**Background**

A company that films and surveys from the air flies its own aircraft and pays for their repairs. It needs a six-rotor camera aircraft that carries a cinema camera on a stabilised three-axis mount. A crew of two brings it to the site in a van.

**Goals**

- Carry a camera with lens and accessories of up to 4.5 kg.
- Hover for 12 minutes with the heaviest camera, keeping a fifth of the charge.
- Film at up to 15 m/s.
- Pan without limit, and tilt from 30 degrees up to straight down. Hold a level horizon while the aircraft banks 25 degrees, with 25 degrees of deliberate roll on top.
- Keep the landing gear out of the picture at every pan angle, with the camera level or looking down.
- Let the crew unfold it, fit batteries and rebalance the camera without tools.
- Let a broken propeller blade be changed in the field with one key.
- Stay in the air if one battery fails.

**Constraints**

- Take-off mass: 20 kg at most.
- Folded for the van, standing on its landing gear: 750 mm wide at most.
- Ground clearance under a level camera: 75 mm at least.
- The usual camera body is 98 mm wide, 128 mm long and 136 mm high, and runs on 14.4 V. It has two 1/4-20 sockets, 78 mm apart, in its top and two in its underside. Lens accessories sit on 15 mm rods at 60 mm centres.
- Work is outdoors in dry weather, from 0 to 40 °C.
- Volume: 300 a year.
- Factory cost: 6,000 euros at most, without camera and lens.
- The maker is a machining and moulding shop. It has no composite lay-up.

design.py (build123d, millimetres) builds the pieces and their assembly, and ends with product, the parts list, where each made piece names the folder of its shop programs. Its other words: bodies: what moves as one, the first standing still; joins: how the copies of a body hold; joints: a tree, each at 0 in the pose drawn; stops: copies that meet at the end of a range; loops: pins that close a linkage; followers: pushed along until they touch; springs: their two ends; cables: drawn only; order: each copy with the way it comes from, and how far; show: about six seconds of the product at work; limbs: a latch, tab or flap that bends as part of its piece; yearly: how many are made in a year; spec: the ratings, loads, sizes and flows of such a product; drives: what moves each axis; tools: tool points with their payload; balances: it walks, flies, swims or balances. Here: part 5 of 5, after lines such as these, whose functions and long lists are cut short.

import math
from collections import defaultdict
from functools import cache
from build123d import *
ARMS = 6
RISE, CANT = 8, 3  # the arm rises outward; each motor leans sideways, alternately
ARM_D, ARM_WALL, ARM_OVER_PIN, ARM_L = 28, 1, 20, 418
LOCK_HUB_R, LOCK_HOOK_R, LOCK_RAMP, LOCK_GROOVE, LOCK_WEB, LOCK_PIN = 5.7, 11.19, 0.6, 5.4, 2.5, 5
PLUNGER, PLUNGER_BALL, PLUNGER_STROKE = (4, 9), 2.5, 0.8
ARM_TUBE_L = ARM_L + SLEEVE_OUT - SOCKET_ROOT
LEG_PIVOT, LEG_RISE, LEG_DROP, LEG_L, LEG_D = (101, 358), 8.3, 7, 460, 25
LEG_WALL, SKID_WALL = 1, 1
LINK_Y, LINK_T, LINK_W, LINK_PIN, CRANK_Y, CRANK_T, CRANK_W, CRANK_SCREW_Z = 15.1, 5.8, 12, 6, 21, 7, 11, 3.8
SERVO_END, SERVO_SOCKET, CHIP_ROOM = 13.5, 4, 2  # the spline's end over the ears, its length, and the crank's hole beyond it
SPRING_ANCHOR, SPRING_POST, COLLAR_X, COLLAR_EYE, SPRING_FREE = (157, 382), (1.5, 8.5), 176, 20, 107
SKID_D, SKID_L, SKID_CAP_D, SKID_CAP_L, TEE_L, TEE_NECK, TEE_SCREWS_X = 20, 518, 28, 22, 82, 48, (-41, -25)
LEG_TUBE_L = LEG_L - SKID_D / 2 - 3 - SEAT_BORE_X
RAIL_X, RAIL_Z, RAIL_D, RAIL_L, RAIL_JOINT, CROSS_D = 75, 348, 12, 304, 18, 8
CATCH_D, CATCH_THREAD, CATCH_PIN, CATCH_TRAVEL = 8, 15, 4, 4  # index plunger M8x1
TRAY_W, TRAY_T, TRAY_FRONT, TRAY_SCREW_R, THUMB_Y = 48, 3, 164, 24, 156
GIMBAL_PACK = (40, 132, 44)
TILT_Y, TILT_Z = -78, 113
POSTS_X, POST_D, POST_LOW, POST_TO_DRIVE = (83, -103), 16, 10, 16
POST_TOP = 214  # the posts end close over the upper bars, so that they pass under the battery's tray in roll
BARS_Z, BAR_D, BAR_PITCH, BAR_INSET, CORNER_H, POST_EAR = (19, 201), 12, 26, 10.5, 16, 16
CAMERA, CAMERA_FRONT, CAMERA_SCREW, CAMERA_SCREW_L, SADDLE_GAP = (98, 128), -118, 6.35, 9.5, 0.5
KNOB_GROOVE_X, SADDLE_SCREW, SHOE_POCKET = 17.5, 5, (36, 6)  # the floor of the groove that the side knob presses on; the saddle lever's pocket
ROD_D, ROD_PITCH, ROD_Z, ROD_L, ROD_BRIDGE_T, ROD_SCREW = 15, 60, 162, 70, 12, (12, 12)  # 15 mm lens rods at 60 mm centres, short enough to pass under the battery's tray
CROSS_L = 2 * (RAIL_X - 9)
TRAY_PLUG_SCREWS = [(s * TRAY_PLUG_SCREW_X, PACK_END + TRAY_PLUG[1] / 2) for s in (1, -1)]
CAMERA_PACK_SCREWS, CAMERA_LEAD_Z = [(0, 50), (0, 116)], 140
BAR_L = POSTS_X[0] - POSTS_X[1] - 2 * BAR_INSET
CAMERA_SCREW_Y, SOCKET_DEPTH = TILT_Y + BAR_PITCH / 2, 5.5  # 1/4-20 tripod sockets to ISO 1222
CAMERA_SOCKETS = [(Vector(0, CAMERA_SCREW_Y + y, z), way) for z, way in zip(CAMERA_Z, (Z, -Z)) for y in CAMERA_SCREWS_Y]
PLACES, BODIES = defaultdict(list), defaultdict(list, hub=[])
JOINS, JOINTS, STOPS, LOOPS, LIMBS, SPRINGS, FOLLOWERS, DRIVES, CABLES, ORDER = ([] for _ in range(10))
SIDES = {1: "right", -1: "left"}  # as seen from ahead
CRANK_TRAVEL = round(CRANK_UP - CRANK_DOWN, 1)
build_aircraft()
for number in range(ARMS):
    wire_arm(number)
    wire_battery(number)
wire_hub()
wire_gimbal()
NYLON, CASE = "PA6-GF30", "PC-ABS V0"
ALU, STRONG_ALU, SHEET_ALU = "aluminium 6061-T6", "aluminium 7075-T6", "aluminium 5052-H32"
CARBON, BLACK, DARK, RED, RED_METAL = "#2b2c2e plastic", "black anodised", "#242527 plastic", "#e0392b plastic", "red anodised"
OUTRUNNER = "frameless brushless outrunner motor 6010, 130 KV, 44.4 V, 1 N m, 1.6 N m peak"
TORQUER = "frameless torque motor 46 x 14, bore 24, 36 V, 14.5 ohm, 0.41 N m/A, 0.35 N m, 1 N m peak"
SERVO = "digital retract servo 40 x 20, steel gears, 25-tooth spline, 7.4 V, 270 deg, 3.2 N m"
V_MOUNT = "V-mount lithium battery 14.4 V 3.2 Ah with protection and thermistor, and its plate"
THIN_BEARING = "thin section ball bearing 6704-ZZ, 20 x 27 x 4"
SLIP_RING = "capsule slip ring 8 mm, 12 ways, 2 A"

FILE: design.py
BALL_PLUNGER = "ball plunger M4 x 9, slot, steel, 4 to 9 N"
INDEX_PLUNGER = "index plunger M8x1, pin 4, travel 4, no rest position"
CINEMA_CAMERA = "cinema camera with 50 mm lens, 14.4 V 60 W"


def made(folder, material, finish):
    return {"folder": folder, "material": material, "finish": finish}


def unit(name, grams, finish=DARK, threads=None, **words):
    return {"bought": name, "grams": grams, "finish": finish, **({"threads": threads} if threads else {}), **words}


def thread(d, pitch, start, end, male=False):
    return [{"male": male, "d": d, "pitch": pitch, "from": list(start), "to": list(end)}]


def screw(name):
    return {"bought": name, "finish": "blackened steel"}


def lever(length, reach, d=4, pitch=0.7):
    return unit(f"adjustable clamping lever M{d} x {length}, lever {reach} mm", d - 2 + reach / 10, RED_METAL, thread(d, pitch, (0, 0, 0), (0, 0, -length), True), material="steel")


def carbon_tube(d, wall, length, holes=""):
    grams = round(math.pi * (d - wall) * wall * length * 1.55e-3, 1)
    return unit(f"roll-wrapped carbon fibre tube {d} x {d - 2 * wall:g}, cut to {length:g}{holes}", grams, CARBON, material="carbon fibre")


def shoulder_screw(d, length, pitch, grams):
    return unit(f"shoulder screw {d} x {length}, thread M{d - 1} 7 long, 12.9", grams, "steel", thread(d - 1, pitch, (0, 0, 0), (0, 0, -7), True), material="alloy steel 12.9")


def spring_pin(length, grams):
    return unit(f"slotted spring pin ISO 8752 3 x {length}, heavy duty, 6.32 kN", grams, "blackened steel", material="spring steel", flexible=True)


CAMERA_THREADS = [*(t for mouth, inward in CAMERA_SOCKETS for t in thread(CAMERA_SCREW, 1.27, mouth, mouth + inward * SOCKET_DEPTH)),
                  *(t for x in (ROD_SCREW[0], -ROD_SCREW[0]) for t in thread(4, 0.7, (x, CAMERA_FRONT, ROD_Z + ROD_SCREW[1]), (x, CAMERA_FRONT + 9, ROD_Z + ROD_SCREW[1])))]


def flying(second, **moves):
    return {"move": {**{f"rotor {k + 1}": 1080 * second * (-1) ** k for k in range(ARMS)}, **moves}, "seconds": 1.5, "steady": True}


LEGS_DOWN, LEGS_UP = ({f"{side} crank": angle for side in SIDES.values()} for angle in (CRANK_TRAVEL, 0))

product = {
    "name": "Folding camera hexacopter with three-axis gimbal",
    "yearly": 300,
    "balances": True,
    "pieces": {
        "Lower plate": made("lower_plate", ALU, BLACK),
        "Top plate": made("top_plate", ALU, BLACK),
        "Top cover": made("top_cover", CASE, "#3a3b3e plastic"),
        "Power board": made("power_board", "FR4", "green"),
        "Mast foot": made("mast_foot", ALU, BLACK),
        "Mast knuckle": made("mast_knuckle", ALU, BLACK),
        "Mast rod": made("mast_rod", ALU, BLACK),
        "Antenna seat": made("antenna_seat", ALU, BLACK),
        "Battery bay": made("battery_bay", CASE, DARK),
        "Battery shell": made("battery_shell", CASE, DARK),
        "Battery lid": made("battery_lid", CASE, DARK),
        "Battery face": made("battery_face", CASE, DARK),
        "Cell pad": made("cell_pad", "foam", "black foam"),
        "Cell cushion": made("cell_cushion", "foam", "black foam"),
        "Keypad": made("keypad", "silicone", "#c9cacc rubber"),
        "Battery board": made("battery_board", "FR4", "green"),
        "Hinge bracket": made("hinge_bracket", ALU, BLACK),
        "Root socket": made("root_socket", STRONG_ALU, BLACK),
        "Lead grip": made("lead_grip", "rubber EPDM", "black rubber"),
        "Lock knob": made("lock_knob", NYLON, RED),
        "Motor mount": made("motor_mount", NYLON, DARK),
        "Nose motor mount": made("motor_mount", NYLON, RED),
        "Lamp lens": made("lamp_lens", "PC", "clear"),
        "Speed controller": made("speed_controller", "FR4", "green"),
        "Thermal pad": made("thermal_pad", "silicone", "grey rubber"),
        "Mount lid": made("mount_lid", SHEET_ALU, BLACK),
        "Motor base": made("motor_base", ALU, BLACK),
        "Bell cap": made("bell_cap", ALU, BLACK),
        "Rotor shaft": made("rotor_shaft", "stainless steel 420", "stainless steel"),
        "Propeller hub": made("prop_hub", STRONG_ALU, BLACK),
        "Propeller strap": made("prop_strap", SHEET_ALU, BLACK),
        "Blade CCW": made("blade_ccw", NYLON, DARK),
        "Blade CW": made("blade_cw", NYLON, DARK),
        "Retract frame right": made("retract_frame_right", ALU, BLACK),
        "Retract frame left": made("retract_frame_left", ALU, BLACK),
        "Leg crank": made("leg_crank", STRONG_ALU, BLACK),
        "Leg link": made("leg_link", STRONG_ALU, BLACK),
        "Leg seat": made("leg_seat", ALU, BLACK),
        "Spring collar": made("spring_collar", ALU, BLACK),
        "Antenna holder": made("antenna_holder", "PA12", DARK),
        "Skid tee": made("skid_tee", NYLON, DARK),
        "Skid cap": made("skid_cap", "rubber EPDM", "#38393b rubber"),
        "Damper cup": made("damper_cup", ALU, BLACK),
        "Damper rubber": made("damper_rubber", "silicone", "black rubber"),
        "Damper hanger": made("damper_hanger", ALU, BLACK),
        "Rail joint": made("rail_joint", ALU, BLACK),
        "Plate clamp": made("plate_clamp", ALU, BLACK),
        "Rail plug": made("rail_plug", ALU, BLACK),
        "Gimbal plate": made("gimbal_plate", ALU, BLACK),
        "Release base": made("release_base", ALU, BLACK),
        "Release gib": made("release_gib", "brass C360", "brass"),
        "Drive housing": made("drive_housing", ALU, BLACK),
        "Roll housing": made("roll_housing", ALU, BLACK),
        "Drive bell": made("drive_bell", ALU, BLACK),
        "Drive shaft": made("drive_shaft", STRONG_ALU, "aluminium"),
        "Roll shaft": made("roll_shaft", STRONG_ALU, "aluminium"),
        "Driver pad": made("driver_pad", "silicone", "grey rubber"),
        "Driver board": made("driver_board", "FR4", "green"),
        "Idler barrel": made("idler_barrel", ALU, BLACK),
        "Idler shaft": made("idler_shaft", STRONG_ALU, "aluminium"),
        "Pan cap": made("pan_cap", ALU, BLACK),
        "Pan hub": made("pan_hub", ALU, BLACK),
        "Pan arm": made("pan_arm", ALU, BLACK),
        "Pan arm plug": made("pan_arm_plug", "PA12", DARK),
        "Battery tray": made("battery_tray", ALU, BLACK),
        "Upright": made("upright", ALU, BLACK),
        "Upright cover": made("upright_cover", SHEET_ALU, BLACK),
        "Roll hub": made("roll_hub", ALU, BLACK),
        "Yoke": made("yoke", ALU, BLACK),
        "Tilt cap": made("tilt_cap", ALU, BLACK),
        "Idler cap": made("idler_cap", ALU, BLACK),
        "Tilt clamp": made("tilt_clamp", ALU, BLACK),
        "Corner clamp": made("corner_clamp", ALU, BLACK),
        "Post plug": made("post_plug", ALU, BLACK),
        "Camera plate": made("camera_plate", ALU, BLACK),
        "Camera slide": made("camera_slide", ALU, BLACK),
        "Bar keeper": made("bar_keeper", ALU, BLACK),
        "Transmitter shoe": made("transmitter_shoe", ALU, BLACK),
        "Rod bridge": made("rod_bridge", ALU, BLACK),
        # The tubes are stock sizes of woven carbon, which their maker cuts to length and cross-drills.
        "Arm tube": carbon_tube(ARM_D, ARM_WALL, ARM_TUBE_L, f", two cross holes {CANT} deg apart, left hand"),
        "Arm tube CW": carbon_tube(ARM_D, ARM_WALL, ARM_TUBE_L, f", two cross holes {CANT} deg apart, right hand"),
        "Leg tube": carbon_tube(LEG_D, LEG_WALL, LEG_TUBE_L, ", three cross holes"),
        "Skid": carbon_tube(SKID_D, SKID_WALL, SKID_L),
        "Payload rail": carbon_tube(RAIL_D, 1.5, RAIL_L, ", two cross holes"),
        "Cross tube": carbon_tube(CROSS_D, 1, CROSS_L),
        "Cage post": carbon_tube(POST_D, 1.5, POST_TOP - POST_LOW),
        "Cage bar": carbon_tube(BAR_D, 1.5, BAR_L),
        "Lens rod": carbon_tube(ROD_D, 1.5, ROD_L),
        "Flight controller": unit("flight controller with inertial sensor and barometer, 5 W", 66, "#2c2d30 plastic"),
        "Radio": unit("2.4 GHz radio and video link, air unit, 18 V 8 W", 70, "#2c2d30 plastic"),
        "Fan": unit("axial fan 25 x 25 x 6, 5 V 0.6 W, 5 m3/h", 5),
        "Regulator": unit("DC-DC converter module, 52 V in, 18 V 3 A and 7.4 V 8 A out", 45, "aluminium"),
        "Gimbal receiver": unit("gimbal link and video receiver, 18 V 5 W", 70),
        "Status lamp": unit("LED status lamp module, 5 V 1 W", 15),
        "Satellite antenna": unit("satellite receiver and compass, 5 V 0.5 W", 40, "white plastic"),
        "Bay plug": unit("blade battery connector, male, 60 V 60 A, two power and two signal blades, keyed", 12),
        "Battery socket": unit("blade battery connector, female, 60 V 60 A, two power and two signal blades, keyed", 8),
        "Cell stack": unit("six lithium polymer pouch cells in series, 22.2 V 4.5 Ah, with thermistor and protection", 505, "aluminium"),
        "Rotor stator": unit(OUTRUNNER, 125, "copper"),
        "Magnet ring": unit(OUTRUNNER, 48, "blackened steel"),
        "Rotor bearing outer ring": {"bought": "BEARING 686"},
        "Rotor bearing inner ring": {"bought": "BEARING 686"},
        "Blade washer": unit("nylon thrust washer 6.2 x 15 x 0.8", 0.13, "white plastic", material="PA6"),
        "Servo case": unit(SERVO, 64),

        "Servo output": unit(SERVO, 3, "steel", thread(3, 0.5, (0, 0, SERVO_END), (0, 0, SERVO_END - 6.5)), material="hardened steel"),
        "Leg spring": unit(f"extension spring 0.8 x 7, 62 coils, free length {SPRING_FREE}, 0.24 N/mm", 5, "stainless steel", material="stainless spring steel 301"),
        "Leg antenna": unit("2.4 GHz dipole antenna with cap", 8),
        "Torque motor stator": unit(TORQUER, 95, "copper"),
        "Torque motor rotor": unit(TORQUER, 36, "nickel"),
        "Drive bearing outer ring": unit(THIN_BEARING, 3.6, "steel", material="bearing steel"),
        "Drive bearing inner ring": unit(THIN_BEARING, 2.3, "steel", material="bearing steel"),
        "Roll bearing outer ring": {"bought": "BEARING 6804"},
        "Roll bearing inner ring": {"bought": "BEARING 6804"},
        "Rear bearing outer ring": {"bought": "BEARING 6803"},
        "Rear bearing inner ring": {"bought": "BEARING 6803"},
        "Thrust shim": unit("hardened shim ring 21 x 25.9 x 0.5", 0.7, "steel", material="hardened steel"),
        "Preload washer": unit("wave spring washer 24 x 20.6 x 0.4, free height 1.55, 40 N at 1.0", 0.37, "steel", material="spring steel", flexible=True),
        "Encoder magnet": unit("NdFeB ring magnet 16 x 10 x 2, magnetised across", 1.8, "nickel"),
        "Slip ring brushes": unit(SLIP_RING, 1.5),
        "Slip ring drum": unit(SLIP_RING, 2.5),
        "Gimbal controller": unit("three-axis gimbal controller module with serial drive bus and a 6 A camera outlet, 14.4 V 2 W", 18, "green"),
        "Booster": unit("step-up DC-DC converter module, 12 to 17 V in, 36 V 4 A out, with brake clamp", 35, "aluminium"),
        "Inertial sensor": unit("inertial sensor module for gimbal controllers, serial, 5 V 0.2 W", 3),
        "Tray plug": unit("blade battery connector, male, two blades, 30 V 15 A, with two M3 inserts", 4, DARK, [t for p in TRAY_PLUG_SCREWS for t in thread(3, 0.5, (*p, 0), (*p, 7))]),
        "Gimbal battery": unit("lithium polymer battery pack 14.4 V 1.58 Ah in a hard case, with blade socket, protection, thermistor and switch", 230, DARK, [t for s in SIDES for t in thread(3, 0.5, (s * GIMBAL_PACK[0] / 2, -THUMB_Y, 5), (s * (GIMBAL_PACK[0] / 2 - 6), -THUMB_Y, 5))]),
        "Battery plate": unit(V_MOUNT, 40, DARK, [t for p in CAMERA_PACK_SCREWS for t in thread(3, 0.5, (*p, 0), (*p, 8))]),
        "Camera battery": unit(V_MOUNT, 340),
        "Camera": unit(CINEMA_CAMERA, 2100, "#2a2b2d paint", CAMERA_THREADS),
        "Lens": unit(CINEMA_CAMERA, 560, "#1b1b1d paint"),
        "Focus motor": unit("focus motor 14.4 V 5 W with clamp for a 15 mm rod", 210),
        "Video transmitter": unit("video transmitter, 14.4 V 3 W", 85),
        "Camera knob": unit("knurled thumb screw M5 x 16, head 14", 8, RED_METAL, thread(SADDLE_SCREW, 0.8, (0, 0, 0), (0, 0, -16), True), material="steel"),
        "Side knob": unit("knurled thumb screw M4 x 16, head 10", 3, RED_METAL, thread(4, 0.7, (0, 0, 0), (0, 0, -16), True), material="steel"),
        "Camera screw": unit("socket cap screw 1/4-20 x 3/8", 5, "blackened steel", thread(CAMERA_SCREW, 1.27, (0, 0, 0), (0, 0, -CAMERA_SCREW_L), True), material="steel"),
        "Thumb screw": unit("knurled thumb screw M3 x 8", 2.4, BLACK, thread(3, 0.5, (0, 0, 0), (0, 0, -8), True), material="steel"),
        "Release lever": lever(16, 20),
        "Short lever": lever(8, 20),
        "Cage lever": lever(12, 46),
        "Saddle lever": lever(16, 40, SADDLE_SCREW, 0.8),
        "Ball plunger body": unit(BALL_PLUNGER, 0.67, "blackened steel", thread(PLUNGER[0], 0.7, (0, 0, -PLUNGER[1]), (0, 0, 0), True), material="mild steel"),
        "Ball plunger ball": unit(BALL_PLUNGER, 0.064, "steel", material="hardened steel"),
        "Catch body": unit(INDEX_PLUNGER, 6, "zinc steel", thread(CATCH_D, 1, (0, 0, -1), (0, 0, -CATCH_THREAD), True), material="zinc steel"),
        "Catch pin": unit(INDEX_PLUNGER, 6, material="steel pin, blackened, with a pa6 knob"),
        "Shoulder screw 4x6": shoulder_screw(4, 6, 0.5, 1.8),
        "Shoulder screw 5x10": shoulder_screw(LOCK_PIN, 10, 0.7, 4),
        "Shoulder screw 6x6": shoulder_screw(LINK_PIN, 6, 0.8, 5),
        "Crank bush": unit("wrapped plain bush 14 x 16 x 10, steel with PTFE lining", 3.4, "steel", material="steel"),
        "Grommet": unit("rubber grommet, bore 3, for an 8 mm hole", 0.4, "black rubber", material="rubber"),
        "Lead bush": unit("slit nylon bush 3 x 8 x 6", 0.29, "black plastic", material="PA6"),
        "Shaft bush": unit("slit nylon bush 7 x 8 x 4", 0.05, "black plastic", material="PA6"),
        "Lead clip": unit("self-adhesive nylon cable clamp, 10 x 3.2 opening", 0.5, "black plastic", material="PA6"),
        "Winding sleeve": unit("insulating sleeve 3 x 3.5 x 5", 0.02, "white plastic", material="PA6"),
        "Wave washer": unit("light wave washer 5.3 x 9, strip 0.15, free height 1.1, 25 N/mm", 0.1, "stainless steel", material="stainless spring steel 301"),
        "Washer M3": {"bought": "ISO7089 M3"},
        "Standoff": unit("brass board spacer M3 x 8, tapped through", 1.4, "brass", thread(3, 0.5, (0, 0, 0), (0, 0, 4)) + thread(3, 0.5, (0, 0, 8), (0, 0, 4)), material="brass"),
        "Nut M2.5": {"bought": "ISO4032 M2.5"},
        "Thin nut M8x1": {"bought": "ISO4035 M8x1"},
        "Lock nut M3": {"bought": "ISO10511 M3"},
        "Set screw M4x4": {"bought": "ISO4026 M4x4"},
        "Pin 3x8": {"bought": "ISO2338 3x8"},
        "Pin 3x12": {"bought": "ISO2338 3x12"},
        "Pin 3x30": {"bought": "ISO2338 3x30"},
        "Pin 3x32": {"bought": "ISO2338 3x32"},
        "Pin 4x12": {"bought": "ISO2338 4x12"},
        "Pin 5x45": {"bought": "ISO2338 5x45"},
        "Pin 5x55": {"bought": "ISO2338 5x55"},
        "Spring pin 3x30": spring_pin(30, 1),
        "Spring pin 3x32": spring_pin(32, 1.06),
        "Screw M2x6": screw("ISO4762 M2x6"),
        "Screw M2x8": screw("ISO4762 M2x8"),
        "Screw M2.5x12": screw("ISO4762 M2.5x12"),
        "Screw M2.5x16": screw("ISO4762 M2.5x16"),
        "Screw M2.5x20": screw("ISO4762 M2.5x20"),
        "Screw M3x5": screw("ISO4762 M3x5"),
        "Screw M3x10": screw("ISO4762 M3x10"),
        "Screw M3x14": screw("ISO4762 M3x14"),
        "Screw M3x16": screw("ISO4762 M3x16"),
        "Screw M3x20": screw("ISO4762 M3x20"),
        "Screw M4x12": screw("ISO4762 M4x12"),
        "Countersunk screw M3x10": screw("ISO10642 M3x10"),
        "Button screw M3x5": screw("ISO7380 M3x5"),
        "Button screw M3x6": screw("ISO7380 M3x6"),
        "Button screw M3x8": screw("ISO7380 M3x8"),
        "Button screw M3x10": screw("ISO7380 M3x10"),
        "Button screw M3x12": screw("ISO7380 M3x12"),
        "Button screw M3x16": screw("ISO7380 M3x16"),
        "Button screw M4x8": screw("ISO7380 M4x8"),
        "Button screw M4x20": screw("ISO7380 M4x20"),
        "Button screw M4x25": screw("ISO7380 M4x25"),
        "Tapping screw 2.2x6.5": screw("TAPPING 2.2x6.5"),
        "Tapping screw 2.2x9.5": screw("TAPPING 2.2x9.5"),
        "Tapping screw 2.9x9.5": screw("TAPPING 2.9x9.5"),
    },
    "bodies": dict(BODIES),
    "joins": JOINS,
    "joints": JOINTS,
    "stops": STOPS,
    "loops": LOOPS,
    "limbs": LIMBS,
    "springs": SPRINGS,
    "followers": FOLLOWERS,
    "drives": DRIVES,
    "tools": [{"on": "Camera plate-1", "at": [0, TILT_Y, TILT_Z], "payload_kg": 4.5}],
    # 44.4 V: three strings of two packs (4.5 Ah, each behind its own 60 A fuse and protection switch) feed the power board; 45 A in hover, 110 A at full thrust (50 N and 1.3 N m a rotor at 5,000 rpm).
    #   Six speed controllers (25 A, limited to 40 A peak by their shunts and cut back by their thermistors) hang on it by a 30 A fuse, a plug, two 14 AWG wires
    #   and a signal lead each, and drive the rotors by three phase leads.
    # Pack bus, one isolated pair through the small blades of every bay: any pack's button wakes or shuts all six. Each reports its cells and temperature,
    #   and takes no current from the other strings until their voltages agree; the flight controller listens on it, reports take-off and landing there, and arms only with all six.
    #   If a pack is lost in flight, it holds the rotors to 4,500 rpm, 80 A in all.
    # 18 V, 3 A, from the regulator: flight controller (harness), radio, gimbal receiver; from the flight controller 5 V for the mast, the lamp and, by a plugged pair, the cover's fan (0.12 A).
    # 7.4 V, 8 A, from the regulator: the two retract servos, 3.5 A each when stalled, by three-core leads from 10 A plugs of the power board.
    # 14.4 V, from the gimbal's battery, by the tray's blade plug and two wires through the pan arm: gimbal controller and booster.
    # 36 V, 4 A, from the booster: three driver boards (0.85 A at rated torque, 2.4 A at peak; the encoder on the board), each by its own bus lead; pan through the slip ring.
    # 5 V, from the tilt drive's board: the inertial sensor on the tilt clamp, which answers on the same bus.
    # 14.4 V, 5 A, from the V-mount battery: camera, focus motor and transmitter, by the controller's outlet and two wires through the roll and tilt shafts.
    # It has no brakes. A stick command stops the rotors, and on the ground any one pack's button opens the protection switches of all six; in flight the packs ignore it.
    "cables": CABLES,
    "order": ORDER,
    "show": [flying(1, pan=-100, tilt=90), flying(2, pan=100, tilt=-20, roll=40), flying(3, pan=0, tilt=0, roll=0, **LEGS_DOWN), flying(4, tilt=30, **LEGS_UP)],
    "spec": {"grams": 15200, "volts": 44.4},
}
